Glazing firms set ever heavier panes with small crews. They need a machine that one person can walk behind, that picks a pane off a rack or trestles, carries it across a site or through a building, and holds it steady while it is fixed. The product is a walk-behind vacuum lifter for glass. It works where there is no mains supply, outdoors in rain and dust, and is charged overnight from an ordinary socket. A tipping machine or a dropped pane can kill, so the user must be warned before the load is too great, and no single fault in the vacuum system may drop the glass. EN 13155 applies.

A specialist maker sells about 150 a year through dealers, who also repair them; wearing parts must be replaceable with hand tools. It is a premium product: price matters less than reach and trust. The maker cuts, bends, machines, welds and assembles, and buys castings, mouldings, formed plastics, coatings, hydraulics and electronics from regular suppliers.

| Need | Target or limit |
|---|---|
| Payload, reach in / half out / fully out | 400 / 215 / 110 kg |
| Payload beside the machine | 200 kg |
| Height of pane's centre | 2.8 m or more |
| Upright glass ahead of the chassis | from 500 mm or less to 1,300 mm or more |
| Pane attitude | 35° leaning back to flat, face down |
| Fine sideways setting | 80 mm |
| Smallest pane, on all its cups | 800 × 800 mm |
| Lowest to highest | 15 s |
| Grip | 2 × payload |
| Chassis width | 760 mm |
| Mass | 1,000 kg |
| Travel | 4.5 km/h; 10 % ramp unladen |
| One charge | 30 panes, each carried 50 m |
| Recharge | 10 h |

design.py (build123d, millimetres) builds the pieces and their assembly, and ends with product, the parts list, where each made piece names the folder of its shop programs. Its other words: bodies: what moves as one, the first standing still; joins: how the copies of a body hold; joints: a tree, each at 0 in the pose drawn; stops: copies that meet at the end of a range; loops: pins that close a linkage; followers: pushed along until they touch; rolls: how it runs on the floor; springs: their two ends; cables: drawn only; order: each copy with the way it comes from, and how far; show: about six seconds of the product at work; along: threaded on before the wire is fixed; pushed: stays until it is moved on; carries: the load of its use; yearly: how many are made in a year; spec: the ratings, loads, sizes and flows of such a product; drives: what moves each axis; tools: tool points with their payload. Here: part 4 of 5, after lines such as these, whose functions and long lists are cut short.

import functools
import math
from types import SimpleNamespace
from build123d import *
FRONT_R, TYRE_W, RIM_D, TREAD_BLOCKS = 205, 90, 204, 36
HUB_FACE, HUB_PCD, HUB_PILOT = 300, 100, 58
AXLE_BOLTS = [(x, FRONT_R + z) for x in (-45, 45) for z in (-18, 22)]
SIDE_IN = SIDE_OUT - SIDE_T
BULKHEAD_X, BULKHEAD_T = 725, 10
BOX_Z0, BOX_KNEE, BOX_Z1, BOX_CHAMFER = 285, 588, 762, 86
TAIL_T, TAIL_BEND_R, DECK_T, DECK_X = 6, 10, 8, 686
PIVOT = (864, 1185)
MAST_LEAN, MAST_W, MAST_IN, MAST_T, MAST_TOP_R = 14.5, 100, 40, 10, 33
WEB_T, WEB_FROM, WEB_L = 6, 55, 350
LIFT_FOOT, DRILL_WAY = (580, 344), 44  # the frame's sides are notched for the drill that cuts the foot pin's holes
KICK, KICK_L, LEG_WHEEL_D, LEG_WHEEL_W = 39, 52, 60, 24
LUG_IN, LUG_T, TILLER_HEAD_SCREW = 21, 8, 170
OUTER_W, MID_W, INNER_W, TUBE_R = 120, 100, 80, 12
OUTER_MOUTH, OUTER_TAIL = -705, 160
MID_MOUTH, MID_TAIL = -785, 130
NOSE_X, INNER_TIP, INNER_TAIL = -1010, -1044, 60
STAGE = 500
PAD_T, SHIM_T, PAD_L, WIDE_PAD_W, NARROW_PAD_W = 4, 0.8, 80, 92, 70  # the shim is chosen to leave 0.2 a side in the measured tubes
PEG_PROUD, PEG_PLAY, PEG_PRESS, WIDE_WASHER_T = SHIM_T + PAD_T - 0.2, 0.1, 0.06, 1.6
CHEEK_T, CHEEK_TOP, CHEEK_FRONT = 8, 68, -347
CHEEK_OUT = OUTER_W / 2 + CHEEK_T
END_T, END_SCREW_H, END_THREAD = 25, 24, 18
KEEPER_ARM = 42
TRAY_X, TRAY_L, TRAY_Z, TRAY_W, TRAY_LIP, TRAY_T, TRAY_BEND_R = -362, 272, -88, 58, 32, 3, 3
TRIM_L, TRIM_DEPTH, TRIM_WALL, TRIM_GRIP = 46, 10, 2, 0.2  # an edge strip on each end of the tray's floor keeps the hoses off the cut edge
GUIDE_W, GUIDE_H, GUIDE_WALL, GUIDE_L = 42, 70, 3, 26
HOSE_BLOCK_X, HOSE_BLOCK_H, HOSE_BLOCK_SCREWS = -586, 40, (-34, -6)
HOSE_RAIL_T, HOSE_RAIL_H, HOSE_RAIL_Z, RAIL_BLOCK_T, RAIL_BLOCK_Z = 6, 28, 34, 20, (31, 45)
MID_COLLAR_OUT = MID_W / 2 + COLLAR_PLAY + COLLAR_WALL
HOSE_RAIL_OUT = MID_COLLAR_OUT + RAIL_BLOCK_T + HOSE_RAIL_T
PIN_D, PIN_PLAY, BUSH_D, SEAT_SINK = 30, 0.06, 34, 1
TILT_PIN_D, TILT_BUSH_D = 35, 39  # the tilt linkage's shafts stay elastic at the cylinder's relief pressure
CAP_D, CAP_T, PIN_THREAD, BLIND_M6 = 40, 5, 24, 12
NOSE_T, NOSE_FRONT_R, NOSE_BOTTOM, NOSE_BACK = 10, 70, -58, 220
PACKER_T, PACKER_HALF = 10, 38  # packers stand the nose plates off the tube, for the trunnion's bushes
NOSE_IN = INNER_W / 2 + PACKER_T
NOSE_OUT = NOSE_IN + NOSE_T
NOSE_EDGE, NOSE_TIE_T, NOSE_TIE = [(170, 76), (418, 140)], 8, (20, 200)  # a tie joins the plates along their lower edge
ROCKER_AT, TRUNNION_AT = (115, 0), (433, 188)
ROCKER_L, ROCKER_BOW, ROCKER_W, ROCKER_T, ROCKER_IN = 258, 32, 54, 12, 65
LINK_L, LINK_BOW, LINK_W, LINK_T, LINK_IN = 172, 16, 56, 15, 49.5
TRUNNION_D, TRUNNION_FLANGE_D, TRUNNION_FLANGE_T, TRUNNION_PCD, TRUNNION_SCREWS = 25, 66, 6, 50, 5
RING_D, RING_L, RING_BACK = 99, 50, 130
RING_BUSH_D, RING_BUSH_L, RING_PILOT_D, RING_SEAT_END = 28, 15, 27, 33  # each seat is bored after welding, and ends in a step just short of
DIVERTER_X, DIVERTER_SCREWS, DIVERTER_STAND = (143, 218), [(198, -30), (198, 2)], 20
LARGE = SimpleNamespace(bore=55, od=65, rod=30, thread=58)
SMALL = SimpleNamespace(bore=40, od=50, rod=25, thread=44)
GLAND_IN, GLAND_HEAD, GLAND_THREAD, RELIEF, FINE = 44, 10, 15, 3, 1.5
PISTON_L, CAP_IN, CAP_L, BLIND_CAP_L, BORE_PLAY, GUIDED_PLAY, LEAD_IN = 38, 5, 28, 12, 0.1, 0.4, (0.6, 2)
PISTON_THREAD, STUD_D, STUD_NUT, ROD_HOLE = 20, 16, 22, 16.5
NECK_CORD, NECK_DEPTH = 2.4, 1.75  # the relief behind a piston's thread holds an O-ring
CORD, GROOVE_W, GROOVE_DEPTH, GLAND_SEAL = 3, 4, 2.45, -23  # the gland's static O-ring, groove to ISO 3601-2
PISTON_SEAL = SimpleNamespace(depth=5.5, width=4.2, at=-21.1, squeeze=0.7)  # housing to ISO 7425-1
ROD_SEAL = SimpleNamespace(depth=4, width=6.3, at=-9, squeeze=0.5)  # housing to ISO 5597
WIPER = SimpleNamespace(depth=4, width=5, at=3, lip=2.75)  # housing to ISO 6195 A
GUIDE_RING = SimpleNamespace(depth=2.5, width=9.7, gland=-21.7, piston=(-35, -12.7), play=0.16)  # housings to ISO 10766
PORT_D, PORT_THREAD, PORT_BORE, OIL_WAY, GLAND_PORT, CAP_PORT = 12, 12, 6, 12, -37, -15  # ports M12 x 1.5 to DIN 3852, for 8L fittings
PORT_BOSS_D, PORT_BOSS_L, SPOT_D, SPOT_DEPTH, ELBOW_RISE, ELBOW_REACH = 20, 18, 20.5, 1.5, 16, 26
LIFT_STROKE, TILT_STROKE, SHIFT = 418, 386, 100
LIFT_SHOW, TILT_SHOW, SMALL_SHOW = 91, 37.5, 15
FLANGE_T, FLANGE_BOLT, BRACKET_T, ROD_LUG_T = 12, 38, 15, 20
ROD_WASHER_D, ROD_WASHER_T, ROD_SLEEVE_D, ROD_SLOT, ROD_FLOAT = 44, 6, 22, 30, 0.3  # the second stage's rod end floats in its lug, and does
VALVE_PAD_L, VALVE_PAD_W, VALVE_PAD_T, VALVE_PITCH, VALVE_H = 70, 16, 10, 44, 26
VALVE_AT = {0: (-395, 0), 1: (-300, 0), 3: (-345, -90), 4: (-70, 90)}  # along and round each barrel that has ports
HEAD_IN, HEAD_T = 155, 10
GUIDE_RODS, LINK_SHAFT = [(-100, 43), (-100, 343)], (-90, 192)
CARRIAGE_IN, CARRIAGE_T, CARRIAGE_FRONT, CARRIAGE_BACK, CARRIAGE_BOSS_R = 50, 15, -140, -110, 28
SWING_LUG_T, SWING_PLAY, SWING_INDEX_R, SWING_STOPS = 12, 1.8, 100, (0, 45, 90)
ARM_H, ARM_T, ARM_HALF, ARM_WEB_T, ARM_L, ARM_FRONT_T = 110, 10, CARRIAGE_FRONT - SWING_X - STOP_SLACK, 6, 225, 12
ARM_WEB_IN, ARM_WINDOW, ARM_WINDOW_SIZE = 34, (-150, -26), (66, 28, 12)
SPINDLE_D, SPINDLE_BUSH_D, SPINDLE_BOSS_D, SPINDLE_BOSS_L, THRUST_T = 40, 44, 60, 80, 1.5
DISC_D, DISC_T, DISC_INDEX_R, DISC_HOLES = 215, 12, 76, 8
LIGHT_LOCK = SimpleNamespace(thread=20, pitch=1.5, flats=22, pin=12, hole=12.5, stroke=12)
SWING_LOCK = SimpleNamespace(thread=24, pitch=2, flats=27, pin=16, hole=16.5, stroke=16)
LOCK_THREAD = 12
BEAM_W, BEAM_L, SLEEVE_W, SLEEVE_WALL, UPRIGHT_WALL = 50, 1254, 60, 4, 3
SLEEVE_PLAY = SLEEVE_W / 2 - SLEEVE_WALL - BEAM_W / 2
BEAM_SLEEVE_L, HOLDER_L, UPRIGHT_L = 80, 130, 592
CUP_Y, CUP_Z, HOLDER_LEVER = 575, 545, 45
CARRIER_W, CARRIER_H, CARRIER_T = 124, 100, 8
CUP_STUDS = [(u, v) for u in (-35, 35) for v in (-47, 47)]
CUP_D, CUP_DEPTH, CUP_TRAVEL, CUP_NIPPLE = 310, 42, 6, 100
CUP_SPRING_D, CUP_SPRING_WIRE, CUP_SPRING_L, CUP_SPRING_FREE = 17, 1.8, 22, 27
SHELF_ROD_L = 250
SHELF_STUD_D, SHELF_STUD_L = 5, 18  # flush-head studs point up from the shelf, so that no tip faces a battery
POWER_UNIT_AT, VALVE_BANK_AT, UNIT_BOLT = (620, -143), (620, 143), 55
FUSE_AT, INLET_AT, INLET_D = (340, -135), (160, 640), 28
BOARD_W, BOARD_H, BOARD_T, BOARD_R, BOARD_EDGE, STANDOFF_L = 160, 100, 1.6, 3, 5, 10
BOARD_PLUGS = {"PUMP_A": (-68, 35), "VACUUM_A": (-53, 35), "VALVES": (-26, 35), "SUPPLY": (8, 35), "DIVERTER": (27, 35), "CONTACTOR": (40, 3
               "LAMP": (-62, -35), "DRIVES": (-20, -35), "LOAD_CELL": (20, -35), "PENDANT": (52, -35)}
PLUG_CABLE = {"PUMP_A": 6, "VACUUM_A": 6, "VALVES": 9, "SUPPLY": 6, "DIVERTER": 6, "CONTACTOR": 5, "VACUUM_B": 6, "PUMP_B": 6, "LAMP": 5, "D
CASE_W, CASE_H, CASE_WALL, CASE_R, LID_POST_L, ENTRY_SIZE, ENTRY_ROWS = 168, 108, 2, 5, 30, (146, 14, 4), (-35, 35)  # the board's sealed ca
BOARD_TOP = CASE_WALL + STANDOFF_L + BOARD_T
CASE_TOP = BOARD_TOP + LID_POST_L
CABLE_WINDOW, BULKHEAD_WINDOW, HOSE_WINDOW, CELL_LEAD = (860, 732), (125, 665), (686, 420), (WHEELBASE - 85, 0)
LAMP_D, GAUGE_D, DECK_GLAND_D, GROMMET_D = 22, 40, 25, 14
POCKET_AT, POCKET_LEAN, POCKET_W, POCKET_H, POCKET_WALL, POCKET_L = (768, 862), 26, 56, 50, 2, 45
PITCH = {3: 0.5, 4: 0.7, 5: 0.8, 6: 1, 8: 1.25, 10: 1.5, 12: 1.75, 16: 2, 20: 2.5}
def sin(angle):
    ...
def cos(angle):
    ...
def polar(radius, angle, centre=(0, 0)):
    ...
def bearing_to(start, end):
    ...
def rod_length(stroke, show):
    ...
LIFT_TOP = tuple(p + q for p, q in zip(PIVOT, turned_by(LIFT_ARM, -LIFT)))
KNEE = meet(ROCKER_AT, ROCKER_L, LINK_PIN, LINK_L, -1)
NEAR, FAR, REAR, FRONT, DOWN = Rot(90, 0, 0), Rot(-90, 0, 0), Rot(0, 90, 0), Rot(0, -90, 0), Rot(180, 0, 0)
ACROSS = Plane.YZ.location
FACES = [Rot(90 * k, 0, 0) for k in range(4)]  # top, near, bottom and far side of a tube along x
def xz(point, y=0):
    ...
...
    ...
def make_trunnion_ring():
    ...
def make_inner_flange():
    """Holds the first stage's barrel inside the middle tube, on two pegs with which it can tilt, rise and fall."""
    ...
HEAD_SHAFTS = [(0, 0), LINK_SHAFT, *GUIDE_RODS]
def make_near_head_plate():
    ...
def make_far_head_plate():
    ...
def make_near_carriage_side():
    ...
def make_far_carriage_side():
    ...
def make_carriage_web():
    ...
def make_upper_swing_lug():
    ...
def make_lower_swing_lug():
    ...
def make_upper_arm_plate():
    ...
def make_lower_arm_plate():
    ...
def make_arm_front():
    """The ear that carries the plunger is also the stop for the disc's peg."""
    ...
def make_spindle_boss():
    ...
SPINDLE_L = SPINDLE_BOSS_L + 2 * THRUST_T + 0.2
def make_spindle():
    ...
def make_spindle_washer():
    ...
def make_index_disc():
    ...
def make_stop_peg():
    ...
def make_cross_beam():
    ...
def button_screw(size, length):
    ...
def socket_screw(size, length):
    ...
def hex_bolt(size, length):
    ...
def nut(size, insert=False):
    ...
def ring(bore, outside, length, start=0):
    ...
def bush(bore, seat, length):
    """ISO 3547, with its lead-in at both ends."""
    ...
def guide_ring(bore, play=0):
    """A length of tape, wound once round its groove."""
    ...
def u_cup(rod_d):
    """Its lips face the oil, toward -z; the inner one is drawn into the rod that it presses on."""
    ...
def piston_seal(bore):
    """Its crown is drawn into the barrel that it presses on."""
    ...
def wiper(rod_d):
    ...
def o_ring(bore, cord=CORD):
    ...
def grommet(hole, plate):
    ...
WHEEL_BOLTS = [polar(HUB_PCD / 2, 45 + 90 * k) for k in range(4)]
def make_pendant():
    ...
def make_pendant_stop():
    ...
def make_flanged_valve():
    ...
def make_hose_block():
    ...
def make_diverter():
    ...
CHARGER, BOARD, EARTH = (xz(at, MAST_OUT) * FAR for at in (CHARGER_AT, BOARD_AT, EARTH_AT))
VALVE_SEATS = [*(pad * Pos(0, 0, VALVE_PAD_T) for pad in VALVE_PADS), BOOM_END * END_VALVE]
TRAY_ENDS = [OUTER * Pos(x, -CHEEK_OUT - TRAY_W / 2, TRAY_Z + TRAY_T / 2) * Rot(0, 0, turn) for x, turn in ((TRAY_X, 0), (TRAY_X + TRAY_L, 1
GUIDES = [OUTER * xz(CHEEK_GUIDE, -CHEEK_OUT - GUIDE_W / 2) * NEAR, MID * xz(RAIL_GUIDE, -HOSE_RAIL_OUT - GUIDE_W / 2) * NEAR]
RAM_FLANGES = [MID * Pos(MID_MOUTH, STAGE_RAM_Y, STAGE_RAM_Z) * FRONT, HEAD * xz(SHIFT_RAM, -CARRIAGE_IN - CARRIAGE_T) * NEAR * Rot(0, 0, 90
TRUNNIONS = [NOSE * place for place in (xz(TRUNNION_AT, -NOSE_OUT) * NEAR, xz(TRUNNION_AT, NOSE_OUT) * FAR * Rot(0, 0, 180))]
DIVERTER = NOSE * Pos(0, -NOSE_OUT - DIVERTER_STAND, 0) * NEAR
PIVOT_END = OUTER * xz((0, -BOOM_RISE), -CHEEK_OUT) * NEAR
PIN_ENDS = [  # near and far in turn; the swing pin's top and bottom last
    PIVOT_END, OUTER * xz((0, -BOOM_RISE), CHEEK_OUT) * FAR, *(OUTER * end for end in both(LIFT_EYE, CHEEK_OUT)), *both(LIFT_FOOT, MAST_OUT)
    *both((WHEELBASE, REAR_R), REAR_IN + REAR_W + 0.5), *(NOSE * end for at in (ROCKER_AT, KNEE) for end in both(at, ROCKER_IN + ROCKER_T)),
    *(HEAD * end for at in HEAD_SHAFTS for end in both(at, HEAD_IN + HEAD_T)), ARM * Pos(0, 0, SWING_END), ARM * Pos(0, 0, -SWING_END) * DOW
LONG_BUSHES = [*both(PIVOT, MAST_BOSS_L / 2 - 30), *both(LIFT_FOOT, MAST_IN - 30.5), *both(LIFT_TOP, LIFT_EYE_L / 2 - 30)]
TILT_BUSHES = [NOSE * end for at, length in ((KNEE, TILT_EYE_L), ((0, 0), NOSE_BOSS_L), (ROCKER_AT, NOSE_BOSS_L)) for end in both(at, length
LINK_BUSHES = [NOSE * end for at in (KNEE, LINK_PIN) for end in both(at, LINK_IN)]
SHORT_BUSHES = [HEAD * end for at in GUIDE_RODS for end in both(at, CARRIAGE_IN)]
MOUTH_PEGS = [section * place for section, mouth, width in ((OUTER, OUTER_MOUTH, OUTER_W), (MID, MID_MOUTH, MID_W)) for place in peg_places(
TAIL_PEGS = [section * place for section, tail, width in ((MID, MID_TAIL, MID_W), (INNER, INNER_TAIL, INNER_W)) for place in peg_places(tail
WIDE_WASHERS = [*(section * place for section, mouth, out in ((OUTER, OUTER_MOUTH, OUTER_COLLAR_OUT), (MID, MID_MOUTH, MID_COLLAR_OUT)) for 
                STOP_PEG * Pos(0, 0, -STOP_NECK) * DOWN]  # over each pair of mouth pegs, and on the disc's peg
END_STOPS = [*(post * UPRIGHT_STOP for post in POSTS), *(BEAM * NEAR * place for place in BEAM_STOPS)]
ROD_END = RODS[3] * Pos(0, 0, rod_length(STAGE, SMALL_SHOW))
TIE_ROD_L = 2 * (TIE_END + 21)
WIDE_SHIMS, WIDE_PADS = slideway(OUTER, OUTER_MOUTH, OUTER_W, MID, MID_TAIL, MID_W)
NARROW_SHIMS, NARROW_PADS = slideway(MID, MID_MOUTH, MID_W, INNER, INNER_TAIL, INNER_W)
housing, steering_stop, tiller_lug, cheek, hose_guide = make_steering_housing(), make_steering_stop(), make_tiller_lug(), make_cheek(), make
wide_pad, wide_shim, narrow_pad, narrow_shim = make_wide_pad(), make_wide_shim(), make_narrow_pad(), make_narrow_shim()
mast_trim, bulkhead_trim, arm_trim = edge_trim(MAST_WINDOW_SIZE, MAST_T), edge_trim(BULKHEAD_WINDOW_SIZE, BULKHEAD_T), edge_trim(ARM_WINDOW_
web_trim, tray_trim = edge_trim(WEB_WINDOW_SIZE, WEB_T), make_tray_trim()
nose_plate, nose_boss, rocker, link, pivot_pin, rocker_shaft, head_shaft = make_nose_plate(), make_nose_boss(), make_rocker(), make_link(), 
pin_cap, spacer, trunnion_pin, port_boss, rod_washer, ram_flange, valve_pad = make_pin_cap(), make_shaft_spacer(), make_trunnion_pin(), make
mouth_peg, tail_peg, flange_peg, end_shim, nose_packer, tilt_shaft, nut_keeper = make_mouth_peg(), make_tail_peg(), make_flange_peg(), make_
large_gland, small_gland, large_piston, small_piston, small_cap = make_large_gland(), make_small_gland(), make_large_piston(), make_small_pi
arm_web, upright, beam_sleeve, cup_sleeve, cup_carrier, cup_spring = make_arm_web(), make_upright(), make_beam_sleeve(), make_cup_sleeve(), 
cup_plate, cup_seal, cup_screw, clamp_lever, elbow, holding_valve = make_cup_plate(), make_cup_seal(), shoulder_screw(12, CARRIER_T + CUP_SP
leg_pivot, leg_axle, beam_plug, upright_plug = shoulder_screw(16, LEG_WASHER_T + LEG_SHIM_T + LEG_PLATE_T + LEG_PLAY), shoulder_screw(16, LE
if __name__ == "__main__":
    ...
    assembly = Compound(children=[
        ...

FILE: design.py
        Pos(*CELL_LEAD, BOX_Z0) * DOWN * grommet(GROMMET_D, TAIL_T),  # Floor grommet-1
        POCKET * make_pendant(),  # Pendant-1
        POCKET * Pos(0, 0, POCKET_L + 70) * make_pendant_stop(),  # Pendant stop button-1

        OUTER * make_outer_tube(),  # Outer tube-1
        OUTER * Pos(OUTER_MOUTH, 0, 0) * make_outer_collar(),  # Outer collar-1
        *[OUTER * place * cheek for place in pair(OUTER_W / 2, CHEEK_T)],  # Cheek
        OUTER * Pos(10, 6, OUTER_W / 2) * NEAR * make_lifting_eye(),  # Lifting eye-1
        OUTER * Pos(TRAY_X, -CHEEK_OUT, TRAY_Z) * make_hose_tray(),  # Hose tray-1
        *[place * tray_trim for place in TRAY_ENDS],  # Tray trim
        BOOM_END * make_boom_end(),  # Boom end-1
        *[OUTER * place * end_shim for place in both((OUTER_TAIL - END_T / 2, 0), END_SIDE / 2)],  # End shim
        *[OUTER * place * button_screw(10, 30) for at in END_SCREWS for place in both(at, CHEEK_OUT)],  # End screw
        OUTER * Pos(HOSE_BLOCK_X, 0, -OUTER_W / 2) * make_hose_block(),  # Hose block-1
        *[OUTER * Pos(HOSE_BLOCK_X, y, -OUTER_W / 2 - HOSE_BLOCK_H) * DOWN * socket_screw(6, 45) for y in HOSE_BLOCK_SCREWS],  # Hose block screw
        *[place * hose_guide for place in GUIDES],  # Hose guide
        *[place * Pos(0, 0, GUIDE_WALL - GUIDE_W / 2) * button_screw(6, 10) for place in GUIDES],  # Guide screw
        MID * make_mid_tube(),  # Middle tube-1
        MID * Pos(MID_MOUTH, 0, 0) * make_mid_collar(),  # Middle collar-1
        MID * Pos(MID_MOUTH, 0, 0) * ACROSS * make_ram_bracket(),  # Cylinder bracket-1
        MID * Pos(0, -MID_COLLAR_OUT, 0) * NEAR * make_rail_block(),  # Rail block-1
        MID * Pos(0, HOSE_RAIL_T - HOSE_RAIL_OUT, 0) * NEAR * make_hose_rail(),  # Hose rail-1
        INNER * make_inner_tube(),  # Inner tube-1
        *[NOSE * place * nose_packer for place in pair(INNER_W / 2, PACKER_T)],  # Nose packer
        *[NOSE * place * nose_plate for place in pair(NOSE_IN, NOSE_T)],  # Nose plate
        NOSE * xz(NOSE_EDGE[0]) * Rot(0, -bearing_to(*NOSE_EDGE), 0) * make_nose_tie(),  # Nose tie-1
        *[NOSE * xz(at) * NEAR * nose_boss for at in ((0, 0), ROCKER_AT)],  # Nose boss
        INNER * Pos(INNER_TIP, 0, 0) * FRONT * make_nose_cap(),  # Nose cap-1
        NOSE * Pos(ROD_LUG_X, 0, 0) * ACROSS * make_rod_lug(),  # Rod lug-1
        *[place * wide_pad for place in WIDE_PADS],  # Wide pad
        *[place * wide_shim for place in WIDE_SHIMS],  # Wide shim
        *[place * narrow_pad for place in NARROW_PADS],  # Narrow pad
        *[place * narrow_shim for place in NARROW_SHIMS],  # Narrow shim
        *[place * mouth_peg for place in MOUTH_PEGS],  # Mouth peg
        *[place * ring(6.4, 18, WIDE_WASHER_T) for place in WIDE_WASHERS],  # Peg washer
        *[place * Pos(0, 0, WIDE_WASHER_T) * button_screw(6, 12) for place in WIDE_WASHERS],  # Peg screw
        *[place * tail_peg for place in TAIL_PEGS],  # Tail peg
        NOSE * Pos(0, -NOSE_OUT, 0) * NEAR * make_diverter_stand(),  # Diverter stand-1
        DIVERTER * make_diverter(),  # Diverter valve-1
        *[DIVERTER * Pos(*at, 42) * socket_screw(8, 70) for at in DIVERTER_SCREWS],  # Diverter screw

        LIFT_BARREL * make_lift_barrel(),  # Lift barrel-1
        TILT_BARREL * make_tilt_barrel(),  # Tilt barrel-1
        FIRST_BARREL * make_inner_barrel(),  # Inner barrel-1
        SECOND_BARREL * make_stage_barrel(),  # Stage barrel-1
        SHIFT_BARREL * make_shift_barrel(),  # Shift barrel-1
        TAILS[0] * make_foot_cap(),  # Foot cap-1
        TAILS[1] * make_large_cap(),  # Large cap-1
        TAILS[2] * make_blind_cap(),  # Blind cap-1
        *[place * small_cap for place in TAILS[3:]],  # Small cap
        *[place * port_boss for place in PORTS[1:]],  # Port boss
        *[place * large_gland for place in LARGE_BARRELS],  # Large gland
        *[place * small_gland for place in SMALL_BARRELS],  # Small gland
        RODS[0] * make_lift_rod(),  # Lift rod-1
        RODS[1] * make_tilt_rod(),  # Tilt rod-1
        RODS[2] * make_hollow_rod(),  # Hollow rod-1
        RODS[2] * make_feed_tube(),  # Feed tube-1
        RODS[2] * make_feed_bush(),  # Feed bush-1
        RODS[3] * make_stage_rod(),  # Stage rod-1
        RODS[4] * make_shift_rod(),  # Shift rod-1
        *[place * large_piston for place in RODS[:2]],  # Large piston
        *[place * small_piston for place in RODS[2:]],  # Small piston
        *[place * Pos(0, 0, GLAND_SEAL) * o_ring(LARGE.bore - 2 * GROOVE_DEPTH) for place in LARGE_BARRELS],  # Large gland seal
        *[place * Pos(0, 0, GUIDE_RING.gland) * guide_ring(LARGE.rod) for place in LARGE_BARRELS],  # Large rod guide
        *[place * Pos(0, 0, ROD_SEAL.at) * u_cup(LARGE.rod) for place in LARGE_BARRELS],  # Large rod seal
        *[place * Pos(0, 0, WIPER.at) * wiper(LARGE.rod) for place in LARGE_BARRELS],  # Large wiper
        *[place * piston_seal(LARGE.bore) for place in RODS[:2]],  # Large piston seal
        *[place * Pos(0, 0, z) * guide_ring(LARGE.bore - 2 * GUIDE_RING.depth, GUIDE_RING.play) for place in RODS[:2] for z in GUIDE_RING.piston],  # Large piston guide
        *[place * Pos(0, 0, GLAND_SEAL) * o_ring(SMALL.bore - 2 * GROOVE_DEPTH) for place in SMALL_BARRELS],  # Small gland seal
        *[place * Pos(0, 0, GUIDE_RING.gland) * guide_ring(SMALL.rod) for place in SMALL_BARRELS],  # Small rod guide
        *[place * Pos(0, 0, ROD_SEAL.at) * u_cup(SMALL.rod) for place in SMALL_BARRELS],  # Small rod seal
        *[place * Pos(0, 0, WIPER.at) * wiper(SMALL.rod) for place in SMALL_BARRELS],  # Small wiper
        *[place * piston_seal(SMALL.bore) for place in RODS[2:]],  # Small piston seal
        *[place * Pos(0, 0, z) * guide_ring(SMALL.bore - 2 * GUIDE_RING.depth, GUIDE_RING.play) for place in RODS[2:] for z in GUIDE_RING.piston],  # Small piston guide
        *[place * Pos(0, 0, -PITCH[PISTON_THREAD]) * o_ring(PISTON_THREAD - 2 * NECK_DEPTH, NECK_CORD) for place in RODS],  # Neck seal
        EYES[0] * make_lift_eye(),  # Lift eye-1
        EYES[1] * make_tilt_eye(),  # Tilt eye-1
        TILT_BARREL * Pos(0, 0, -RING_BACK) * make_trunnion_ring(),  # Trunnion ring-1
        *[TILT_BARREL * place * bush(TRUNNION_D, RING_BUSH_D, RING_BUSH_L) for place in both((0, -RING_BACK), RING_SEAT_END)],  # Trunnion bush
        *[place * trunnion_pin for place in TRUNNIONS],  # Trunnion pin
        *[place * Pos(*at, TRUNNION_FLANGE_T) * button_screw(6, 14) for at in TRUNNION_HOLES for place in TRUNNIONS],  # Trunnion screw
        MID * Pos(INNER_FLANGE_X, 0, 0) * ACROSS * make_inner_flange(),  # Inner flange-1
        *[MID * place * flange_peg for place in FLANGE_PEGS],  # Flange peg
        *[place * ram_flange for place in RAM_FLANGES],  # Cylinder flange
        *[place * Pos(u * FLANGE_BOLT, 0, FLANGE_T) * hex_bolt(10, 25) for place in RAM_FLANGES for u in (-1, 1)],  # Flange screw
        *[ROD_END * Pos(0, 0, z) * rod_washer for z in (0, ROD_GRIP - ROD_WASHER_T)],  # Rod washer
        ROD_END * Pos(0, 0, ROD_WASHER_T) * make_rod_sleeve(),  # Rod sleeve-1
        *[place * nut(STUD_D, True) for place in (ROD_END * Pos(0, 0, ROD_GRIP), RODS[4] * Pos(0, 0, rod_length(SHIFT, SMALL_SHOW) + HEAD_T))],  # Rod nut
        *[place * valve_pad for place in VALVE_PADS],  # Valve pad
        *[seat * holding_valve for seat in VALVE_SEATS[:4]],  # Holding valve
        VALVE_SEATS[4] * make_flanged_valve(),  # Flanged holding valve-1
        *[seat * Pos(u * VALVE_PITCH / 2, 0, VALVE_H) * socket_screw(6, 35) for seat in VALVE_SEATS for u in (-1, 1)],  # Valve screw
        *[place * elbow for place in ELBOWS],  # Port elbow

        *[place * pivot_pin for place in (xz(PIVOT) * NEAR, xz(LIFT_TOP) * NEAR)],  # Pivot pin
        ARM * make_swing_pin(),  # Swing pin-1
        xz(LIFT_FOOT) * NEAR * make_foot_pin(),  # Foot pin-1
        PIVOT_END * make_pivot_keeper(),  # Pivot keeper-1
        PIVOT_END * Pos(KEEPER_ARM, 0, CAP_T) * button_screw(6, 12),  # Keeper screw-1
        *[end * pin_cap for end in PIN_ENDS[1:]],  # Pin cap
        *[end * Pos(0, 0, CAP_T) * button_screw(10, 25) for end in PIN_ENDS],  # Pin screw
        *[place * bush(PIN_D, BUSH_D, 30) for place in LONG_BUSHES],  # Long bush
        *[place * bush(TILT_PIN_D, TILT_BUSH_D, 30) for place in TILT_BUSHES],  # Tilt bush
        *[place * bush(TILT_PIN_D, TILT_BUSH_D, LINK_T) for place in LINK_BUSHES],  # Link bush
        *[place * bush(PIN_D, BUSH_D, CARRIAGE_T) for place in SHORT_BUSHES],  # Short bush
        *[ROCKER * place * rocker for place in pair(ROCKER_IN, ROCKER_T)],  # Rocker
        *[NOSE * xz(at) * NEAR * rocker_shaft for at in (ROCKER_AT, KNEE)],  # Rocker shaft
        *[LINK * place * link for place in pair(LINK_IN, LINK_T)],  # Link

        HEAD * pair(HEAD_IN, HEAD_T)[0] * make_near_head_plate(),  # Near head plate-1
        HEAD * pair(HEAD_IN, HEAD_T)[1] * make_far_head_plate(),  # Far head plate-1
        *[HEAD * xz(at) * NEAR * tilt_shaft for at in HEAD_SHAFTS[:2]],  # Tilt shaft
        *[HEAD * xz(at) * NEAR * head_shaft for at in GUIDE_RODS],  # Head shaft
        *[HEAD * place * spacer for at in HEAD_SHAFTS[:2] for place in both(at, ROCKER_IN)],  # Shaft spacer
        HEAD * pair(CARRIAGE_IN, CARRIAGE_T)[0] * make_near_carriage_side(),  # Near carriage side-1
        HEAD * pair(CARRIAGE_IN, CARRIAGE_T)[1] * make_far_carriage_side(),  # Far carriage side-1
        HEAD * Pos(CARRIAGE_FRONT, 0, 0) * ACROSS * make_carriage_web(),  # Carriage web-1
        ARM * Pos(0, 0, SWING_OUT - SWING_LUG_T) * make_upper_swing_lug(),  # Upper swing lug-1
        ARM * Pos(0, 0, -SWING_OUT) * make_lower_swing_lug(),  # Lower swing lug-1
        ARM * Pos(0, 0, ARM_H / 2 - ARM_T) * make_upper_arm_plate(),  # Upper arm plate-1
        ARM * Pos(0, 0, -ARM_H / 2) * make_lower_arm_plate(),  # Lower arm plate-1
        *[ARM * place * arm_web for place in pair(ARM_WEB_IN, ARM_WEB_T)],  # Arm web
        *[ARM * place * Pos(*ARM_WINDOW) * arm_trim for place in pair(ARM_WEB_IN, ARM_WEB_T)],  # Arm trim
        ARM * Pos(-ARM_L - ARM_FRONT_T, 0, 0) * ACROSS * make_arm_front(),  # Arm front-1
        *[ARM * Pos(0, 0, z) * bush(PIN_D, BUSH_D, ARM_T) for z in (ARM_H / 2 - ARM_T, -ARM_H / 2)],  # Swing bush
        *[ARM * Pos(0, 0, z) * ring(PIN_D + 2, 54, THRUST_T) for z in (ARM_H / 2, -ARM_H / 2 - SWING_PLAY)],  # Swing thrust washer
        ARM_BOSS * Pos(SPINDLE_BOSS_L / 2, 0, 0) * REAR * make_spindle_boss(),  # Spindle boss-1
        *[ARM_BOSS * Pos(x, 0, 0) * REAR * bush(SPINDLE_D, SPINDLE_BUSH_D, 25) for x in (0, SPINDLE_BOSS_L - 25)],  # Spindle bush
        DISC * REAR * ring(SPINDLE_D + 2, 66, THRUST_T),  # Spindle thrust washer-1
        ARM_BOSS * Pos(SPINDLE_BOSS_L, 0, 0) * REAR * ring(SPINDLE_D + 0.2, 60, THRUST_T),  # Back thrust washer-1
        DISC * REAR * make_spindle(),  # Spindle-1
        DISC * Pos(SPINDLE_L, 0, 0) * REAR * make_spindle_washer(),  # Spindle washer-1
        DISC * Pos(SPINDLE_L + 6, 0, 0) * REAR * nut(20, True),  # Spindle nut-1
        DISC * FRONT * make_index_disc(),  # Index disc-1
        STOP_PEG * make_stop_peg(),  # Stop peg-1
        BEAM * NEAR * make_cross_beam(),  # Cross beam-1
        *[place * NEAR * beam_sleeve for place in UPRIGHTS],  # Beam sleeve
        *[place * upright for place in POSTS],  # Upright
        *[BEAM * place * beam_plug for place in both((0, 0), BEAM_L / 2)],  # Beam plug
        *[place * Pos(0, 0, SLEEVE_W / 2 + UPRIGHT_L) * upright_plug for place in POSTS],  # Upright plug
        *[place * socket_screw(6, 8) for place in END_STOPS],  # Stop screw
        *[place * cup_sleeve for place in HOLDERS],  # Cup sleeve
        *[place * Pos(0, 0, -CARRIER_T) * cup_carrier for place in CARRIERS],  # Cup carrier
        *[place * nut(10) for place in CLAMPS],  # Weld nut
        *[place * Rot(0, 0, turn) * clamp_lever for place, turn in zip(CLAMPS, LEVER_TURNS)],  # Clamp lever
        *[place * cup_plate for place in CUPS],  # Cup plate
        *[place * cup_seal for place in CUPS],  # Cup seal
        *[place * Pos(*at, 0) * cup_spring for place in CUPS for at in CUP_STUDS],  # Cup spring
        *[place * Pos(*at, 0) * cup_screw for place in CARRIERS for at in CUP_STUDS],  # Cup screw
    ])


# ---------------------------------------------------------------- the product
def of(name, *numbers):
    return [f"{name}-{number}" for number in numbers]


def run(name, first, last, step=1):
    return of(name, *range(first, last + 1, step))


def one(*names):
    return [f"{name}-1" for name in names]


def spot(frame, point=(0, 0, 0)):
    return [round(v, 3) for v in (frame * Pos(*point)).position]


def way(frame, vector=(0, 0, 1)):
    return [round(v, 6) for v in (frame * Pos(*vector)).position - frame.position]


def made(material, finish, *names):
    return {name: {"folder": name.lower().replace(" ", "_"), "material": material, "finish": finish} for name in names}


def bought(name, finish=None, material=None, grams=None, *threads):
    return {key: value for key, value in (("bought", name), ("finish", finish), ("material", material), ("grams", grams), ("threads", list(threads))) if value}


def thread(male, size, start, end, pitch=None):
    return {"male": male, "d": size, "pitch": pitch or PITCH[size], "from": list(start), "to": list(end)}


def threaded(piece, *threads):
    return {name: {**entry, "threads": list(threads)} for name, entry in piece.items()}


def axial(male, size, z0, z1, pitch=None):
    return thread(male, size, (0, 0, z0), (0, 0, z1), pitch)


def joined(how, first, *others):
    return [[first, other, how] for other in others]


def paired(how, firsts, seconds):
    return [[a, b, how] for a, b in zip(firsts, seconds)]


def joint(name, kind, on, moves, frame, axis, **more):
    return {"name": name, "type": kind, "on": on, "moves": moves, "at": spot(frame), "axis": way(frame, axis), **more}


def put(copies, towards=None, travel=60, **more):
    return {"put": [copies] if isinstance(copies, str) else copies, **({"from": list(towards), "travel": travel} if towards else {}), **more}


def flanks(copies, travel=60):
    """Copies listed near and far in turn go on from their own side."""
    return [put(copies[k::2], (0, 2 * k - 1, 0), travel) for k in (0, 1)]


def group(name, *steps):
    return {"group": name, "steps": list(steps)}


def lead(diameter, finish, *legs):
    """A cable or hose; each leg is a body, a frame, and points in that frame."""
    points = [(body, Vector(spot(frame, point))) for body, frame, *row in legs for point in row]
    heading = [(b[1] - a[1]).normalized() for a, b in zip(points, points[1:])]
    return {"d": diameter, "finish": finish,
            "through": [[body, list(point), list((heading[max(k - 1, 0)] + heading[min(k, len(heading) - 1)]).normalized())] for k, (body, point) in enumerate(points)]}


S355, S235, BLUE, ZINC, BLACK = "structural steel S355", "mild steel S235", "#0a78d2 paint", "zinc steel", "black rubber"
RED_HOSE, BLUE_HOSE, RED_LEAD = "#e0404a plastic", "#2f8fd0 plastic", "#b02020 plastic"
X, Y, Z, WORLD = (1, 0, 0), (0, 1, 0), (0, 0, 1), Pos(0, 0, 0)
AHEAD, BELOW, NEARSIDE = (-1, 0, 0), (0, 0, -1), (0, -1, 0)
OUT, BACK, BOOM_UP = way(OUTER, AHEAD), way(OUTER, X), way(OUTER)
TRANSAXLE = "transaxle gear motor 24 V AC 1200 W, 32:1, with differential, encoder and brake set to 9 N m"
TILLER_HEAD = "tiller head 24 V with throttle wings, belly button and brass M8 inserts, IP65"
PENDANT = "pendant 24 V, IP65: eight motion keys on RS-485; hard-wired grip key, two release keys and emergency stop"
ISOLATOR, KEY_SWITCH, CHARGE_GAUGE = "emergency isolator switch 24 V 250 A", "key switch 22 mm, 24 V 20 A, IP65", "LED battery gauge 22 mm, 24 V, IP65"

CASE, WHEEL = "electronics case 168 x 108 x 46, IP54, with two rubber cable entries", "wheel 410 x 90, foam-filled block tyre on 8 inch steel rim"
PLUNGER, HEAVY_PLUNGER = (f"index plunger M{lock.thread} x {lock.pitch}, hardened pin {lock.pin}, sprung, with rest position" for lock in (LIGHT_LOCK, SWING_LOCK))
CUP = "vacuum cup 310 with quick coupling"
INLET_NAME = "panel mains inlet, three poles, with 4 A fuse, ring nut and IP54 cap"
LAMP, GAUGE = "panel lamp 22 mm with a separately wired buzzer, 24 V 0.5 W each", "panel vacuum gauge 40 with ring nut"
HINGE, THRUST_BEARING = "spring hinge cartridge 34 x 40, knurled sleeve, torsion spring 15 N m", "thrust ball bearing 51107"

RAM_BAR = (250, 280, 200, 200, 65)  # the reliefs in the five holding valves, and the pump's own at the highest; the tilt's pushing side, which gravity helps, is set to 100
RAMS = [
    SimpleNamespace(name=name, index=n, barrel=tube, cap=cap, rod=bar, collar=collar_, neck_seal=f"Neck seal-{n + 1}", piston_guides=of(f"{size} piston guide", 2 * k - 1, 2 * k),
                    **{part: f"{size} {part.replace('_', ' ')}-{k}" for part in ("gland", "gland_seal", "rod_guide", "rod_seal", "wiper", "piston", "piston_seal")},
                    ports=[2 * pad - 2, 2 * pad - 1] if pad else [], pad=pad and f"Valve pad-{pad}", valve=[f"Holding valve-{pad}", *of("Valve screw", 2 * pad - 1, 2 * pad)] if pad else [])
    for n, (name, size, k, tube, cap, bar, pad, collar_) in enumerate((
        ("lift", "Large", 1, "Lift barrel-1", "Foot cap-1", "Lift rod-1", 1, None), ("tilt", "Large", 2, "Tilt barrel-1", "Large cap-1", "Tilt rod-1", 2, "Trunnion ring-1"),
        ("first stage", "Small", 1, "Inner barrel-1", "Blind cap-1", "Hollow rod-1", None, "Inner flange-1"), ("second stage", "Small", 2, "Stage barrel-1", "Small cap-1", "Stage rod-1", 3, "Cylinder flange-1"),
        ("shift", "Small", 3, "Shift barrel-1", "Small cap-2", "Shift rod-1", 4, "Cylinder flange-2")))]
LOCKS = [("near leg", "near leg", "Plunger body-1", "Plunger pin-1", PLUNGERS[0], LIGHT_LOCK), ("far leg", "far leg", "Plunger body-2", "Plunger pin-2", PLUNGERS[1], LIGHT_LOCK),
         ("swing", "carriage", "Swing plunger body-1", "Swing plunger pin-1", SWING_PLUNGER, SWING_LOCK), ("rotate", "arm", "Plunger body-3", "Plunger pin-3", PLUNGERS[2], LIGHT_LOCK)]


def barrel_side(ram):
    return [ram.barrel, ram.cap, ram.gland, ram.gland_seal, ram.rod_guide, ram.rod_seal, ram.wiper, *ram.valve, *filter(None, (ram.pad, ram.collar)),
            *(f"Port boss-{k}" for k in ram.ports if k), *(f"Port elbow-{k + 1}" for k in ram.ports)]


def rod_side(ram):
    return [ram.rod, ram.piston, ram.piston_seal, *ram.piston_guides, ram.neck_seal]


def pin_ends(*numbers):
    """Cap and screw at these ends of pins; the first end has the keeper for a cap."""
    return [copy for n in numbers for copy in (f"Pin cap-{n - 1}" if n > 1 else "Pivot keeper-1", f"Pin screw-{n}")]


def close_ends(*numbers):
    return [put(copy, way(PIN_ENDS[n - 1]), 30) for n in numbers for copy in pin_ends(n)]


def ram_steps(ram):
    """Builds a cylinder on the bench. Its barrel is checked with a plug gauge after welding, and it is tested at 1.5 times its relief."""
    n, along, back = ram.index, way(BARRELS[ram.index]), way(BARRELS[ram.index], BELOW)
    end = ([put("Lift eye-1", along, 20), *flanks(of("Long bush", 5, 6), 35)], [put("Tilt eye-1", along, 20), *flanks(of("Tilt bush", 1, 2), 35)],
           [put("Boom end-1", along, 20), put("Feed tube-1", back, STAGE + 140), put("Feed bush-1", back, 20)], [], [])[n]
    pad = way(VALVE_PADS[ram.ports[0] // 2]) if ram.pad else None
    return [group(f"{ram.name} gland", put(ram.gland), put(ram.gland_seal, back, 25), put(ram.rod_guide, in_place="wound"), put(ram.rod_seal, along, 25), put(ram.wiper, along, 10)),
            group(f"{ram.name} piston", put(ram.piston), put(ram.piston_seal, back, 25), put(ram.piston_guides, in_place="wound")),
            group(f"{ram.name} rod", put(ram.rod), *end, put(f"@{ram.name} gland", back, STROKES[n] + 120), put(ram.neck_seal, back, 45), put(f"@{ram.name} piston", back, 45)),
            group(f"{ram.name} cylinder", put(ram.barrel), *([put(ram.collar, along, 180)] if ram.collar else []), put(ram.cap, back, 20), *([put(ram.pad, pad, 20)] if pad else []),
                  *(put(f"Port boss-{k}", way(PORTS[k]), 10) for k in ram.ports if k),
                  *(flanks(of("Long bush", 3, 4), 35) if n == 0 else flanks(of("Trunnion bush", 2, 1), 20) if n == 1 else []), put(f"@{ram.name} rod", along, STROKES[n] + 90),
                  *([put(ram.valve[0], pad, 20), put(ram.valve[1:], pad, 40)] if pad else []), *(put(f"Port elbow-{k + 1}", way(PORTS[k]), 15) for k in ram.ports))]


def plunger_step(k):
    *_, body, bolt, place, _ = LOCKS[k - 1]
    return put([body, bolt], way(place), 35)


def mouth_steps(size, first, reach):
    """Shims and pads slide into one mouth, and are pegged from outside; washers and screws count from that number on."""
    return [step for k, face in enumerate(FACES) for step in (
        *(put(f"{size} {name}-{k + 1}", path=[way(OUTER, (-PAD_L - 10, 0, 0)), way(OUTER * face, (0, 0, 90))]) for name in ("shim", "pad")),
        *(put(f"Mouth peg-{2 * (first + k) - u}", path=[way(OUTER * face, (0, 0, 17)), way(OUTER, (reach, 0, 0))]) for u in (1, 0)),
        *(put(f"Peg {name}-{first + k}", way(OUTER * face), 20) for name in ("washer", "screw")))]


def tail_steps(size, first):
    """Pegs from that number on are driven into one tail; each shim is laid over them, and its pad pressed on."""
    return [put(copies, way(OUTER * face), 15) for k, face in enumerate(FACES) for copies in (of("Tail peg", first + 2 * k, first + 2 * k + 1), f"{size} shim-{k + 5}", f"{size} pad-{k + 5}")]


def pads(size, first):
    return [copy for name in ("pad", "shim") for copy in run(f"{size} {name}", first, first + 3)]


def ram_drive(ram, name, speed, pulls=False):
    """Peak at its relief's pressure, on the side that limits it; rated a tenth under it, where the relief stays shut."""
    size = FAMILIES[ram.index]
    peak = math.pi / 4 * (size.bore**2 - pulls * size.rod**2) * RAM_BAR[ram.index] / 10
    return {"joint": name, "by": [ram.barrel, ram.rod], "rated": round(0.9 * peak, -2), "peak": round(peak, -2), "speed": speed, "brake": True}


def pipes(ram, body, sag=0):
    """Steel pipes from both elbows of a cylinder along the barrel to its holding valve; they may run so much nearer the barrel."""
    frame, (valve_at, turn), radius = BARRELS[ram.index], VALVE_AT[ram.index], FAMILIES[ram.index].od / 2
    inlet, found = radius + VALVE_PAD_T + VALVE_H / 2, []
    for k, step in zip(ram.ports, (1, -1)):
        x, _, start = spot(frame.inverse() * ELBOWS[k], (ELBOW_REACH, 0, ELBOW_RISE))
        end = valve_at - step * 50
        if step * (end - start) > 120:
            middle = [(x, 0, start + step * 12), *((x + sag, 0, start + (end - start) * u) for u in (0.3, 0.5, 0.7, 0.82)), (*polar(max(inlet, -x - sag), 180 + turn * 0.7), end - step * 22)]
        else:
            middle = [(*polar(-x, 180 + turn * u), start + step * rise) for u, rise in ((0.12, 14), (0.55, 16))] + [(*polar(inlet + 22, 180 + turn * 0.9), end - step * 16)]
        found.append(lead(8, ZINC, (body, frame, (x, 0, start), *middle, (*polar(inlet, 180 + turn), end))))
    return found


UPRIGHT_SLIDE = CUP_Y - BEAM_SLEEVE_L / 2 - DISC_D / 2
HOLDER_SLIDE = CUP_Z - HOLDER_L / 2 - SLEEVE_W / 2
SLIDERS = [*(f"cup holder {k}" for k in range(1, 5)), "near upright", "far upright"]  # in the order of their clamp levers
TEE_X, TEE_Z = {RED_HOSE: -345, BLUE_HOSE: -325}, 162


def cup_hose(finish, cup, along_arm, *loop):
    """From the tee inside the arm, through the far web's window, and in a loop to the cup's coupling. No hose passes the near web, which comes up to the head plate when the arm is swung."""
    tee, x = TEE_X[finish], along_arm[0][0]
    return lead(9, finish, ("arm", HEAD, (tee, 0, TEE_Z), ((tee + x) / 2, 15, TEE_Z + 2), (x, 36, 175), *along_arm), ("cup frame", HEAD, *loop), (f"cup {cup}", CUPS[cup - 1], (CUP_NIPPLE + 85, 0, 4), (CUP_NIPPLE + 46, 0, 2)))


def tray_loop(y, z):
    """A hose lies along the tray, clear of its lip, so far across and above the lowest, and rolls back toward the cheek's guide."""
    x, height, radius = -210, -15, 58 - z
    return [*((along, y - 106, height - radius) for along in (TRAY_X, x - 30)), *((x + radius * cos(angle), y - 98 + angle / 12, height + radius * sin(angle)) for angle in range(-90, 91, 45))]


def from_plug(name, *points, onward=()):
    """A lead from one of the board's plugs, out through the lid's rubber; it bends on three diameters or more."""
    return lead(PLUG_CABLE[name], BLACK, ("frame", BOARD, *((*BOARD_PLUGS[name], z) for z in (BOARD_TOP + 8, CASE_TOP - 4, CASE_TOP + 6, CASE_TOP + 12))), ("frame", WORLD, *points), *onward)


product = {
    "name": "Walk-behind glazing robot, 400 kg",
    "yearly": 150,
    "pieces": {
        **made(S355, BLUE, "Floor", "Frame side", "Bumper", "Lashing eye", "Mast plate", "Mast web", "Mast boss", "Bulkhead", "Deck", "Hood tab", "Cover tab", "Cover rail", "Leg shelf", "Leg tube", "Leg stub",
               "Axle block", "Tiller hub", "Tiller foot", "Tiller lug", "Tiller tube", "Outer tube", "Outer collar", "Cheek", "Lifting eye", "Boom end", "Middle tube", "Middle collar", "Cylinder bracket",
               "Rail block", "Hose rail", "Inner tube", "Nose packer", "Nose plate", "Nose tie", "Nose boss", "Nose cap", "Rod lug", "Diverter stand", "Foot cap", "Large cap", "Small cap", "Blind cap",
               "Lift eye", "Tilt eye", "Trunnion ring",
               "Inner flange", "Cylinder flange", "Valve pad", "Rocker", "Link", "Near head plate", "Far head plate", "Near carriage side", "Far carriage side", "Carriage web", "Upper swing lug", "Lower swing lug",
               "Steering housing", "Steering stop", "Leg root"),
        **made(S235, BLUE, "Tail plate", "Near cover", "Far cover", "Near band", "Far band", "Pendant pocket", "Hose tray", "Ballast slab", "Front ballast block", "Rear ballast block", "Shaft spacer"),
        **made(S355, ZINC, "Pin cap", "Pivot keeper", "Nut keeper", "Rod washer", "Rod sleeve", "Upper arm plate", "Lower arm plate", "Arm web", "Arm front", "Spindle boss", "Spindle", "Spindle washer", "Index disc", "Cross beam", "Cup carrier"),
        **made(S235, ZINC, "Battery shelf", "Hose guide", "Beam sleeve", "Upright", "Cup sleeve"),
        **made("steel C45", ZINC, "Steering shaft", "Rear axle", "Flange peg", "Stop peg"),
        **made(S235, "steel", "Feed tube", "Feed bush"),
        **made("alloy steel 42CrMo4", "chrome", "Pivot pin", "Swing pin", "Foot pin", "Rocker shaft", "Tilt shaft", "Head shaft"),
        **made("alloy steel 42CrMo4", BLUE, "Trunnion pin"),
        **made("acetal (POM)", "black plastic", "Wide pad", "Narrow pad", "Tail peg"),
        **made("acetal (POM)", "#0a78d2 plastic", "Mouth peg"),
        **made("ASA", "#b4f53c plastic", "Hood"),
        **made("stainless steel 304", "stainless steel", "Wide shim", "Narrow shim", "End shim"),
        **made("stainless steel 304", "stainless steel", "Cup spring"),
        **made("FR4", "green plastic", "Logic board"),
        **threaded(made(S355, BLUE, "Lift barrel", "Tilt barrel"), axial(False, LARGE.thread, 0, -GLAND_THREAD, FINE)),
        **threaded(made(S355, BLUE, "Inner barrel", "Stage barrel", "Shift barrel"), axial(False, SMALL.thread, 0, -GLAND_THREAD, FINE)),
        **threaded(made(S355, BLUE, "Port boss"), axial(False, PORT_D, PORT_BOSS_L, 0, FINE)),
        **{name: entry for size, ram in (("Large", LARGE), ("Small", SMALL)) for piece in (
            threaded(made("ductile iron", BLUE, f"{size} gland"), axial(True, ram.thread, -GLAND_THREAD, -RELIEF, FINE)),
            threaded(made("ductile iron", "cast iron", f"{size} piston"), axial(False, PISTON_THREAD, -2 * PITCH[PISTON_THREAD], -PISTON_L))) for name, entry in piece.items()},
        **{name: entry for title, *sizes in (("Lift rod", LIFT_STROKE, LIFT_SHOW), ("Tilt rod", TILT_STROKE, TILT_SHOW), ("Hollow rod", STAGE, SMALL_SHOW), ("Stage rod", STAGE, SMALL_SHOW, ROD_GRIP + STUD_NUT),
                                            ("Shift rod", SHIFT, SMALL_SHOW, HEAD_T + STUD_NUT))
           for name, entry in threaded(made(S355, "chrome", title), *(axial(True, *span) for span in rod_threads(*sizes))).items()},
        **{name: bought(size, ZINC) for name, size in {
            "Hood washer": "ISO7089 M6", "Tie rod": f"ROD M16x{TIE_ROD_L}", "Tie nut": "ISO7040 M16", "Leg washer": "ISO7089 M16", "Leg lock nut": "ISO4035 M12",
            "Shelf rod": f"ROD M8x{SHELF_ROD_L}", "Shelf nut": "ISO7040 M8", "Shelf stud": f"STUD M{SHELF_STUD_D}x{SHELF_STUD_L}", "Stud nut": f"ISO7040 M{SHELF_STUD_D}",
            "Rod nut": "ISO7040 M16", "Spindle nut": "ISO7040 M20", "Board screw": "ISO4762 M3x6", "Lid screw": "ISO4762 M3x6", "Earth screw": "ISO4762 M5x10"}.items()},
        # The patch locks the thread, to DIN 267-28: it holds on a short grip, can be undone, and, being dry, doesn't attack the hood.
        **{name: bought(f"{size} with nylon patch", ZINC) for name, size in {
            "Cover screw": "ISO7380 M6x12", "Hood screw": "ISO7380 M6x16", "Axle bolt": "ISO4017 M10x25", "Wheel bolt": "ISO4017 M12x16", "Housing screw": "ISO7380 M6x16", "Axle set screw": "ISO4026 M10x16",
            "Hinge screw": "ISO7380 M10x20", "Tiller screw": "ISO7380 M8x16", "Unit bolt": "ISO4017 M10x25", "Unit screw": "ISO4762 M5x12", "End screw": "ISO7380 M10x30", "Hose block screw": "ISO4762 M6x45",
            "Guide screw": "ISO7380 M6x10", "Peg screw": "ISO7380 M6x12", "Diverter screw": "ISO4762 M8x70", "Trunnion screw": "ISO7380 M6x14", "Stop screw": "ISO4762 M6x8", "Flange screw": "ISO4017 M10x25",
            "Valve screw": "ISO4762 M6x35", "Keeper screw": "ISO7380 M6x12", "Pin screw": "ISO7380 M10x25", "Nut keeper screw": "ISO7380 M6x12"}.items()},
        **{name: bought(f"spring pin ISO 8752 {size}", "blackened steel", "spring steel") for name, size in (("Cross pin", "10 x 55"), ("Tiller stop", "10 x 60"))},
        "Peg washer": bought("wide washer ISO 7093 6.4 x 18", ZINC, "steel"),
        "Leg shim": bought("shim ring 16 x 22 x 0.8", "steel", "steel"),
        **{name: bought(f"O-ring {size}, NBR 90", BLACK, "rubber NBR") for name, size in (("Large gland seal", "49 x 3"), ("Small gland seal", "35 x 3"), ("Neck seal", "16.3 x 2.4"))},
        **{name: entry for size, ram in (("Large", LARGE), ("Small", SMALL)) for name, entry in {
            f"{size} piston seal": bought(f"double-acting piston seal ISO 7425-1 {ram.bore} x {ram.bore - 2 * PISTON_SEAL.depth:g} x {PISTON_SEAL.width}, 400 bar", "#b02020 rubber", "TPU"),
            f"{size} rod seal": bought(f"U-cup rod seal ISO 5597 {ram.rod} x {ram.rod + 2 * ROD_SEAL.depth} x {ROD_SEAL.width}, 400 bar", "#b02020 rubber", "TPU"),
            f"{size} wiper": bought(f"rod wiper ISO 6195 A {ram.rod} x {ram.rod + 2 * WIPER.depth} x {WIPER.width}", BLACK, "TPU"),
            **{f"{size} {kind} guide": bought(f"guide band ISO 10766, bronze-filled PTFE tape {GUIDE_RING.depth} x {GUIDE_RING.width}, cut for {kind} {d}", "#6b4a2c plastic", "PTFE")
               for kind, d in (("piston", ram.bore), ("rod", ram.rod))}}.items()},
        "Steering seal": bought("V-ring seal VA 60", BLACK, "rubber NBR"),
        **{name: bought(f"wrapped bronze bush, PTFE-lined, ISO 3547 {size}", "bronze", "phosphor bronze") for name, size in (
            ("Trunnion bush", "25 x 28 x 15"), ("Long bush", "30 x 34 x 30"), ("Short bush", "30 x 34 x 15"), ("Swing bush", "30 x 34 x 10"), ("Spindle bush", "40 x 44 x 25"),
            ("Tilt bush", "35 x 39 x 30"), ("Link bush", "35 x 39 x 15"), ("Steering bush", "35 x 39 x 20"))},
        "Swing thrust washer": bought("bronze thrust washer ISO 6525 32 x 54 x 1.5", "bronze", "phosphor bronze"),
        "Spindle thrust washer": bought("bronze thrust washer ISO 6525 42 x 66 x 1.5", "bronze", "phosphor bronze"),
        "Back thrust washer": bought("bronze thrust washer 40.2 x 60 x 1.5", "bronze", "phosphor bronze"),
        "Transaxle": bought(TRANSAXLE, "dark grey paint", "aluminium", 34000, *(thread(False, 10, (x, z - FRONT_R, hand * SIDE_IN), (x, z - FRONT_R, hand * (SIDE_IN - 14))) for x, z in AXLE_BOLTS for hand in (-1, 1))),
        "Half shaft": bought(TRANSAXLE, ZINC, "steel", 2500, *(thread(False, 12, (*at, HUB_FACE), (*at, HUB_FACE - 14)) for at in WHEEL_BOLTS)),
        "Rim": bought(WHEEL, "#c8ccd0 paint", "steel", 2600),
        "Tyre": bought(WHEEL, BLACK, "rubber NR", 7500),
        "Rear wheel": bought("solid rubber wheel 250 x 80 with ball bearings, bore 25", "black paint", "cast iron", 7000),
        "Leg wheel": bought("polyamide wheel 60 x 24, bore 16", "#f0ead8 plastic", "PA6", 70),
        "Leg pivot screw": bought("shoulder screw ISO 7379 16 x 16 - M12", ZINC, "steel", 75, axial(True, 12, -16, -34)),
        "Leg wheel screw": bought("shoulder screw ISO 7379 16 x 25 - M12", ZINC, "steel", 90, axial(True, 12, -LEG_WHEEL_W - 1, -LEG_WHEEL_W - 19)),
        "Cup screw": bought("shoulder screw ISO 7379 12 x 30 - M10", ZINC, "steel", 52, axial(True, 10, -CARRIER_T - CUP_SPRING_L, -CARRIER_T - CUP_SPRING_L - 16)),
        "Plunger body": bought(PLUNGER, ZINC, "steel", 65, axial(True, LIGHT_LOCK.thread, 0, -LOCK_THREAD, LIGHT_LOCK.pitch)),
        "Plunger pin": bought(PLUNGER, "black plastic", "steel", 60),
        "Swing plunger body": bought(HEAVY_PLUNGER, ZINC, "steel", 100, axial(True, SWING_LOCK.thread, 0, -LOCK_THREAD, SWING_LOCK.pitch)),
        "Swing plunger pin": bought(HEAVY_PLUNGER, "black plastic", "steel", 110),
        "Thrust bearing top": bought(THRUST_BEARING, "steel", "steel", 40),
        "Thrust bearing base": bought(THRUST_BEARING, "steel", "steel", 40),
        "Load cell": bought("ring load cell 10 kN with two locating pegs, 24 V, 0 to 5 V out, IP67", "stainless steel", "stainless steel", 420),
        "Spring hinge arbor": bought(HINGE, ZINC, "steel", 130, *(axial(False, 10, hand * LUG_IN, hand * (LUG_IN - 16)) for hand in (-1, 1))),
        "Spring hinge sleeve": bought(HINGE, ZINC, "steel", 110),
        "Tiller head": bought(TILLER_HEAD, "#8a949c plastic", "PA6-GF30", 1100, *(thread(False, 8, (0, hand * 16.9, TILLER_HEAD_SCREW), (0, hand * 1.9, TILLER_HEAD_SCREW)) for hand in (-1, 1))),
        "Tiller grips": bought(TILLER_HEAD, "black plastic", "PA6-GF30", 600),
        "Throttle wings": bought(TILLER_HEAD, "#18a858 plastic", "PA6-GF30", 90),
        "Belly button": bought(TILLER_HEAD, "#e03838 plastic", "PA6-GF30", 80),
        "Battery": bought("sealed lead-acid battery 12 V 90 Ah", "#303234 plastic", "ABS", 28000),
        "Hydraulic power unit": bought("hydraulic power unit 24 V 2.2 kW, 1.6 cc, 280 bar, 4.5 l, with speed controller", "dark grey paint", "steel", 21000, *(thread(False, 10, (u * UNIT_BOLT, 0, 0), (u * UNIT_BOLT, 0, 18)) for u in (-1, 1))),
        "Valve bank": bought("valve bank, three 4/3 solenoid valves 24 V 0.8 A with manual overrides, 315 bar", ZINC, "steel", 9500, *(thread(False, 10, (u * UNIT_BOLT, 0, 0), (u * UNIT_BOLT, 0, 18)) for u in (-1, 1))),
        "Diverter valve": bought("6/2 solenoid diverter valve 24 V 0.8 A, 315 bar", ZINC, "steel", 2300),
        "Holding valve": bought("double load-holding valve with a settable relief for each side, 350 bar", ZINC, "steel", 550),
        "Flanged holding valve": bought("flange-mounted double load-holding valve with a settable relief for each side, 350 bar", ZINC, "steel", 550),
        "Hose block": bought("hose junction block, two oil and two vacuum ways", "blackened steel", "steel", 1100),
        "Port elbow": bought("adjustable elbow fitting ISO 8434-1 8L, M12 x 1.5 with lock nut and seal, 315 bar", ZINC, "steel", 70, axial(True, PORT_D, 0, -10, FINE)),
        "Vacuum pump": bought("diaphragm vacuum pump 24 V 40 W, 25 l/min", "dark grey paint", "aluminium", 1400),
        "Vacuum valve": bought("vacuum valve set: bistable solenoid valve 24 V 0.3 A, water trap, check valve and vacuum switch", "aluminium", "aluminium", 450),
        "Vacuum reservoir": bought("vacuum reservoir 1 l", "aluminium", "aluminium", 600),
        "Vacuum gauge": bought(GAUGE, "stainless steel", "stainless steel", 70, axial(True, GAUGE_D, -2, -22, 1)),
        "Gauge nut": bought(GAUGE, "stainless steel", "stainless steel", 15, axial(False, GAUGE_D, 0, 6, 1)),
        "Vacuum lamp": bought(LAMP, "#20b060 plastic", "PC", 25, axial(True, LAMP_D, -2, -22, FINE)),
        "Lamp nut": bought(LAMP, "black plastic", "PA6", 3, axial(False, LAMP_D, 0, 6, FINE)),
        **{name: bought(unit, "black plastic", "PA6", grams, axial(True, LAMP_D, -2, -22, FINE)) for name, unit, grams in (("Key switch", KEY_SWITCH, 70), ("Battery gauge", CHARGE_GAUGE, 25))},
        **{name: bought(unit, "black plastic", "PA6", 3, axial(False, LAMP_D, 0, 6, FINE)) for name, unit in (("Key switch nut", KEY_SWITCH), ("Battery gauge nut", CHARGE_GAUGE))},
        **{name: bought(CASE, "#b8bcc0 plastic", "PC") for name in ("Board case", "Case lid")},
        **{name: bought(CASE, BLACK, "rubber EPDM") for name in ("Upper cable entry", "Lower cable entry")},
        "Traction inverter": bought("traction inverter 24 V 1200 W with brake output", "black paint", "aluminium", 1400),
        "Main contactor": bought("contactor 24 V 200 A, coil 0.5 A", "black plastic", "PA6-GF30", 450),
        "Fuse box": bought("fuse box 32 V, one 150 A and two 15 A fuses, with negative bar", "black plastic", "PA6-GF30", 220),
        "Mains inlet": bought(INLET_NAME, "black plastic", "PA6 V0", 45, axial(True, INLET_D, -2, -20, FINE)),
        "Earth lock washer": bought("serrated lock washer DIN 6798 A 5.3", ZINC, "spring steel"),
        "Earth lug": bought("ring terminal DIN 46234 5 - 2.5", "tin", "copper"),
        "Inlet nut": bought(INLET_NAME, "black plastic", "PA6 V0", 4, axial(False, INLET_D, 0, 6, FINE)),
        "Charger": bought("sealed on-board charger, mains to 24 V 12 A, with thermal cut-out", "aluminium", "aluminium", 1700),
        "Emergency isolator": bought(ISOLATOR, "black plastic", "PA6-GF30", 350, axial(True, 22, DECK_T, DECK_T + 6, 1)),
        "Isolator knob": bought(ISOLATOR, "#e03838 plastic", "PA6", 30, axial(False, 22, 0, 6, 1)),
        "Pendant": bought(PENDANT, "#b0a890 plastic", "PA6", 400),
        "Pendant stop button": bought(PENDANT, "#801c1c plastic", "PA6", 30),
        "Cable gland": bought("cable gland M25 x 1.5 with two-hole insert", "black plastic", "PA6", 20, axial(True, DECK_GLAND_D, 0, -DECK_T, FINE)),
        **{name: bought(f"grommet strip for {plate} mm plate, {length} long", BLACK, "rubber EPDM") for name, plate, length in (
            ("Mast trim", MAST_T, 180), ("Bulkhead trim", BULKHEAD_T, 305), ("Arm trim", ARM_WEB_T, 165), ("Web trim", WEB_T, 432))},
        "Tray trim": bought(f"clip-on edge strip with steel core, for {TRAY_T} mm plate, {TRIM_L} long", BLACK, "rubber EPDM"),
        "Floor grommet": bought("rubber grommet 6 x 14", BLACK, "rubber EPDM", 2),
        **{name: bought(f"hexagon standoff M3 x {length}, male and female", "brass", "brass", grams, axial(True, 3, 0, -6), axial(False, 3, length, length - 7))
           for name, length, grams in (("Board standoff", STANDOFF_L, 2), ("Lid post", LID_POST_L, 6))},
        "Beam plug": bought("tube plug 50 x 50 x 4", "#383838 plastic", "LDPE", 12),
        "Upright plug": bought("tube plug 50 x 50 x 3", "#b8bcc0 plastic", "LDPE", 12),
        "Weld nut": bought("weld nut DIN 929 M10", ZINC, "steel", 10, axial(False, 10, 0, 8)),
        "Clamp lever": bought("adjustable clamp lever M10 with dog point", "black plastic", "zinc", 130, axial(True, 10, -SLEEVE_WALL - 2 * SLEEVE_PLAY, 22)),
        "Cup plate": bought(CUP, "#77797a paint", "aluminium", 1500, *(thread(False, 10, (*at, 0), (*at, -18)) for at in CUP_STUDS)),
        "Cup seal": bought(CUP, BLACK, "rubber EPDM", 900),
    },
    "bodies": {
        "frame": [],
        **{f"{side} wheel": [f"Half shaft-{k}", f"Rim-{k}", f"Tyre-{k}", *run("Wheel bolt", k, 8, 2)] for k, side in ((1, "near"), (2, "far"))},
        **{f"{side} leg": [f"{name}-{k}" for name in ("Leg root", "Leg tube", "Leg stub", "Leg wheel screw", "Plunger body")] for k, side in ((1, "near"), (2, "far"))},
        **{f"{side} {name.lower()}": [f"{name}-{k}"] for name in ("Leg wheel", "Rear wheel") for k, side in ((1, "near"), (2, "far"))},
        **{f"lock pin {k}": [bolt] for k, (_, _, _, bolt, _, _) in enumerate(LOCKS, 1)},
        "steering": [*one("Steering shaft", "Axle block", "Rear axle", "Axle set screw", "Thrust bearing base", "Steering seal", "Tiller hub", "Tiller foot", "Spring hinge arbor"), *pin_ends(7, 8),
                     *(copy for name in ("Tiller lug", "Cross pin", "Tiller stop", "Hinge screw") for copy in of(name, 1, 2))],
        "tiller": [*one("Spring hinge sleeve", "Tiller tube", "Tiller head", "Tiller grips", "Throttle wings", "Belly button"), *of("Tiller screw", 1, 2)],  # wings and button move within the bought head
        "lift barrel": [*barrel_side(RAMS[0]), *of("Long bush", 3, 4)],
        "lift rod": [*rod_side(RAMS[0]), "Lift eye-1", *of("Long bush", 5, 6)],
        "outer boom": [*one("Outer tube", "Outer collar", "Lifting eye", "Hose tray", "Boom end", "Hose block", "Hose guide", "Guide screw", "Keeper screw", "Feed tube", "Feed bush", "Flanged holding valve"),
                       *(copy for name in ("Cheek", "Tray trim", "End shim", "Hose block screw", "Pivot pin") for copy in of(name, 1, 2)), *run("End screw", 1, 4), *of("Valve screw", 9, 10),
                       *pads("Wide", 1), *run("Mouth peg", 1, 8), *run("Peg washer", 1, 4), *run("Peg screw", 1, 4), *pin_ends(1, 2, 3, 4), *rod_side(RAMS[2])],
        "middle boom": [*one("Middle tube", "Middle collar", "Cylinder bracket", "Rail block", "Hose rail"), "Hose guide-2", "Guide screw-2", *pads("Narrow", 1), *run("Mouth peg", 9, 16), *run("Peg washer", 5, 8),
                        *run("Peg screw", 5, 8), *pads("Wide", 5), *run("Tail peg", 1, 8), *barrel_side(RAMS[2]), *barrel_side(RAMS[3]), *of("Flange peg", 1, 2), *of("Flange screw", 1, 2)],
        "inner boom": [*one("Inner tube", "Nose cap", "Nose tie", "Rod lug", "Rod sleeve", "Rod nut", "Diverter stand", "Diverter valve"),
                       *(copy for name in ("Nose packer", "Nose plate", "Nose boss", "Diverter screw", "Trunnion pin", "Rod washer") for copy in of(name, 1, 2)),
                       *run("Trunnion screw", 1, 2 * TRUNNION_SCREWS), *pads("Narrow", 5), *run("Tail peg", 9, 16), *run("Tilt bush", 3, 6), *rod_side(RAMS[3])],
        "tilt barrel": [*barrel_side(RAMS[1]), *of("Trunnion bush", 1, 2)],
        "tilt rod": [*rod_side(RAMS[1]), "Tilt eye-1", *of("Tilt bush", 1, 2)],
        "rockers": [*of("Rocker", 1, 2), *of("Rocker shaft", 1, 2), *pin_ends(9, 10, 11, 12)],
        "near link": ["Link-1", *of("Link bush", 1, 3)],
        "far link": ["Link-2", *of("Link bush", 2, 4)],
        "head": [*one("Near head plate", "Far head plate"), *of("Tilt shaft", 1, 2), *of("Head shaft", 1, 2), *run("Shaft spacer", 1, 4), *pin_ends(*range(13, 21)), *rod_side(RAMS[4]), "Rod nut-2"],
        "carriage": [*one("Near carriage side", "Far carriage side", "Carriage web", "Upper swing lug", "Lower swing lug", "Swing pin", "Swing plunger body"), *run("Short bush", 1, 4), *pin_ends(21, 22),
                     *barrel_side(RAMS[4]), *of("Flange screw", 3, 4), *of("Swing thrust washer", 1, 2)],
        "arm": [*one("Upper arm plate", "Lower arm plate", "Arm front", "Spindle boss"), *(copy for name in ("Arm web", "Arm trim", "Swing bush", "Spindle bush") for copy in of(name, 1, 2)), "Plunger body-3"],
        "cup frame": [*one("Spindle", "Spindle washer", "Spindle nut", "Index disc", "Cross beam", "Spindle thrust washer", "Back thrust washer"), *of("Beam plug", 1, 2), *of("Stop screw", 5, 6)],
        "stop peg": ["Stop peg-1", "Peg washer-9", "Peg screw-9"],
        **{SLIDERS[3 + k]: [f"Beam sleeve-{k}", f"Weld nut-{4 + k}", *(copy for name in ("Upright", "Upright plug", "Stop screw") for copy in of(name, 2 * k - 1, 2 * k))] for k in (1, 2)},
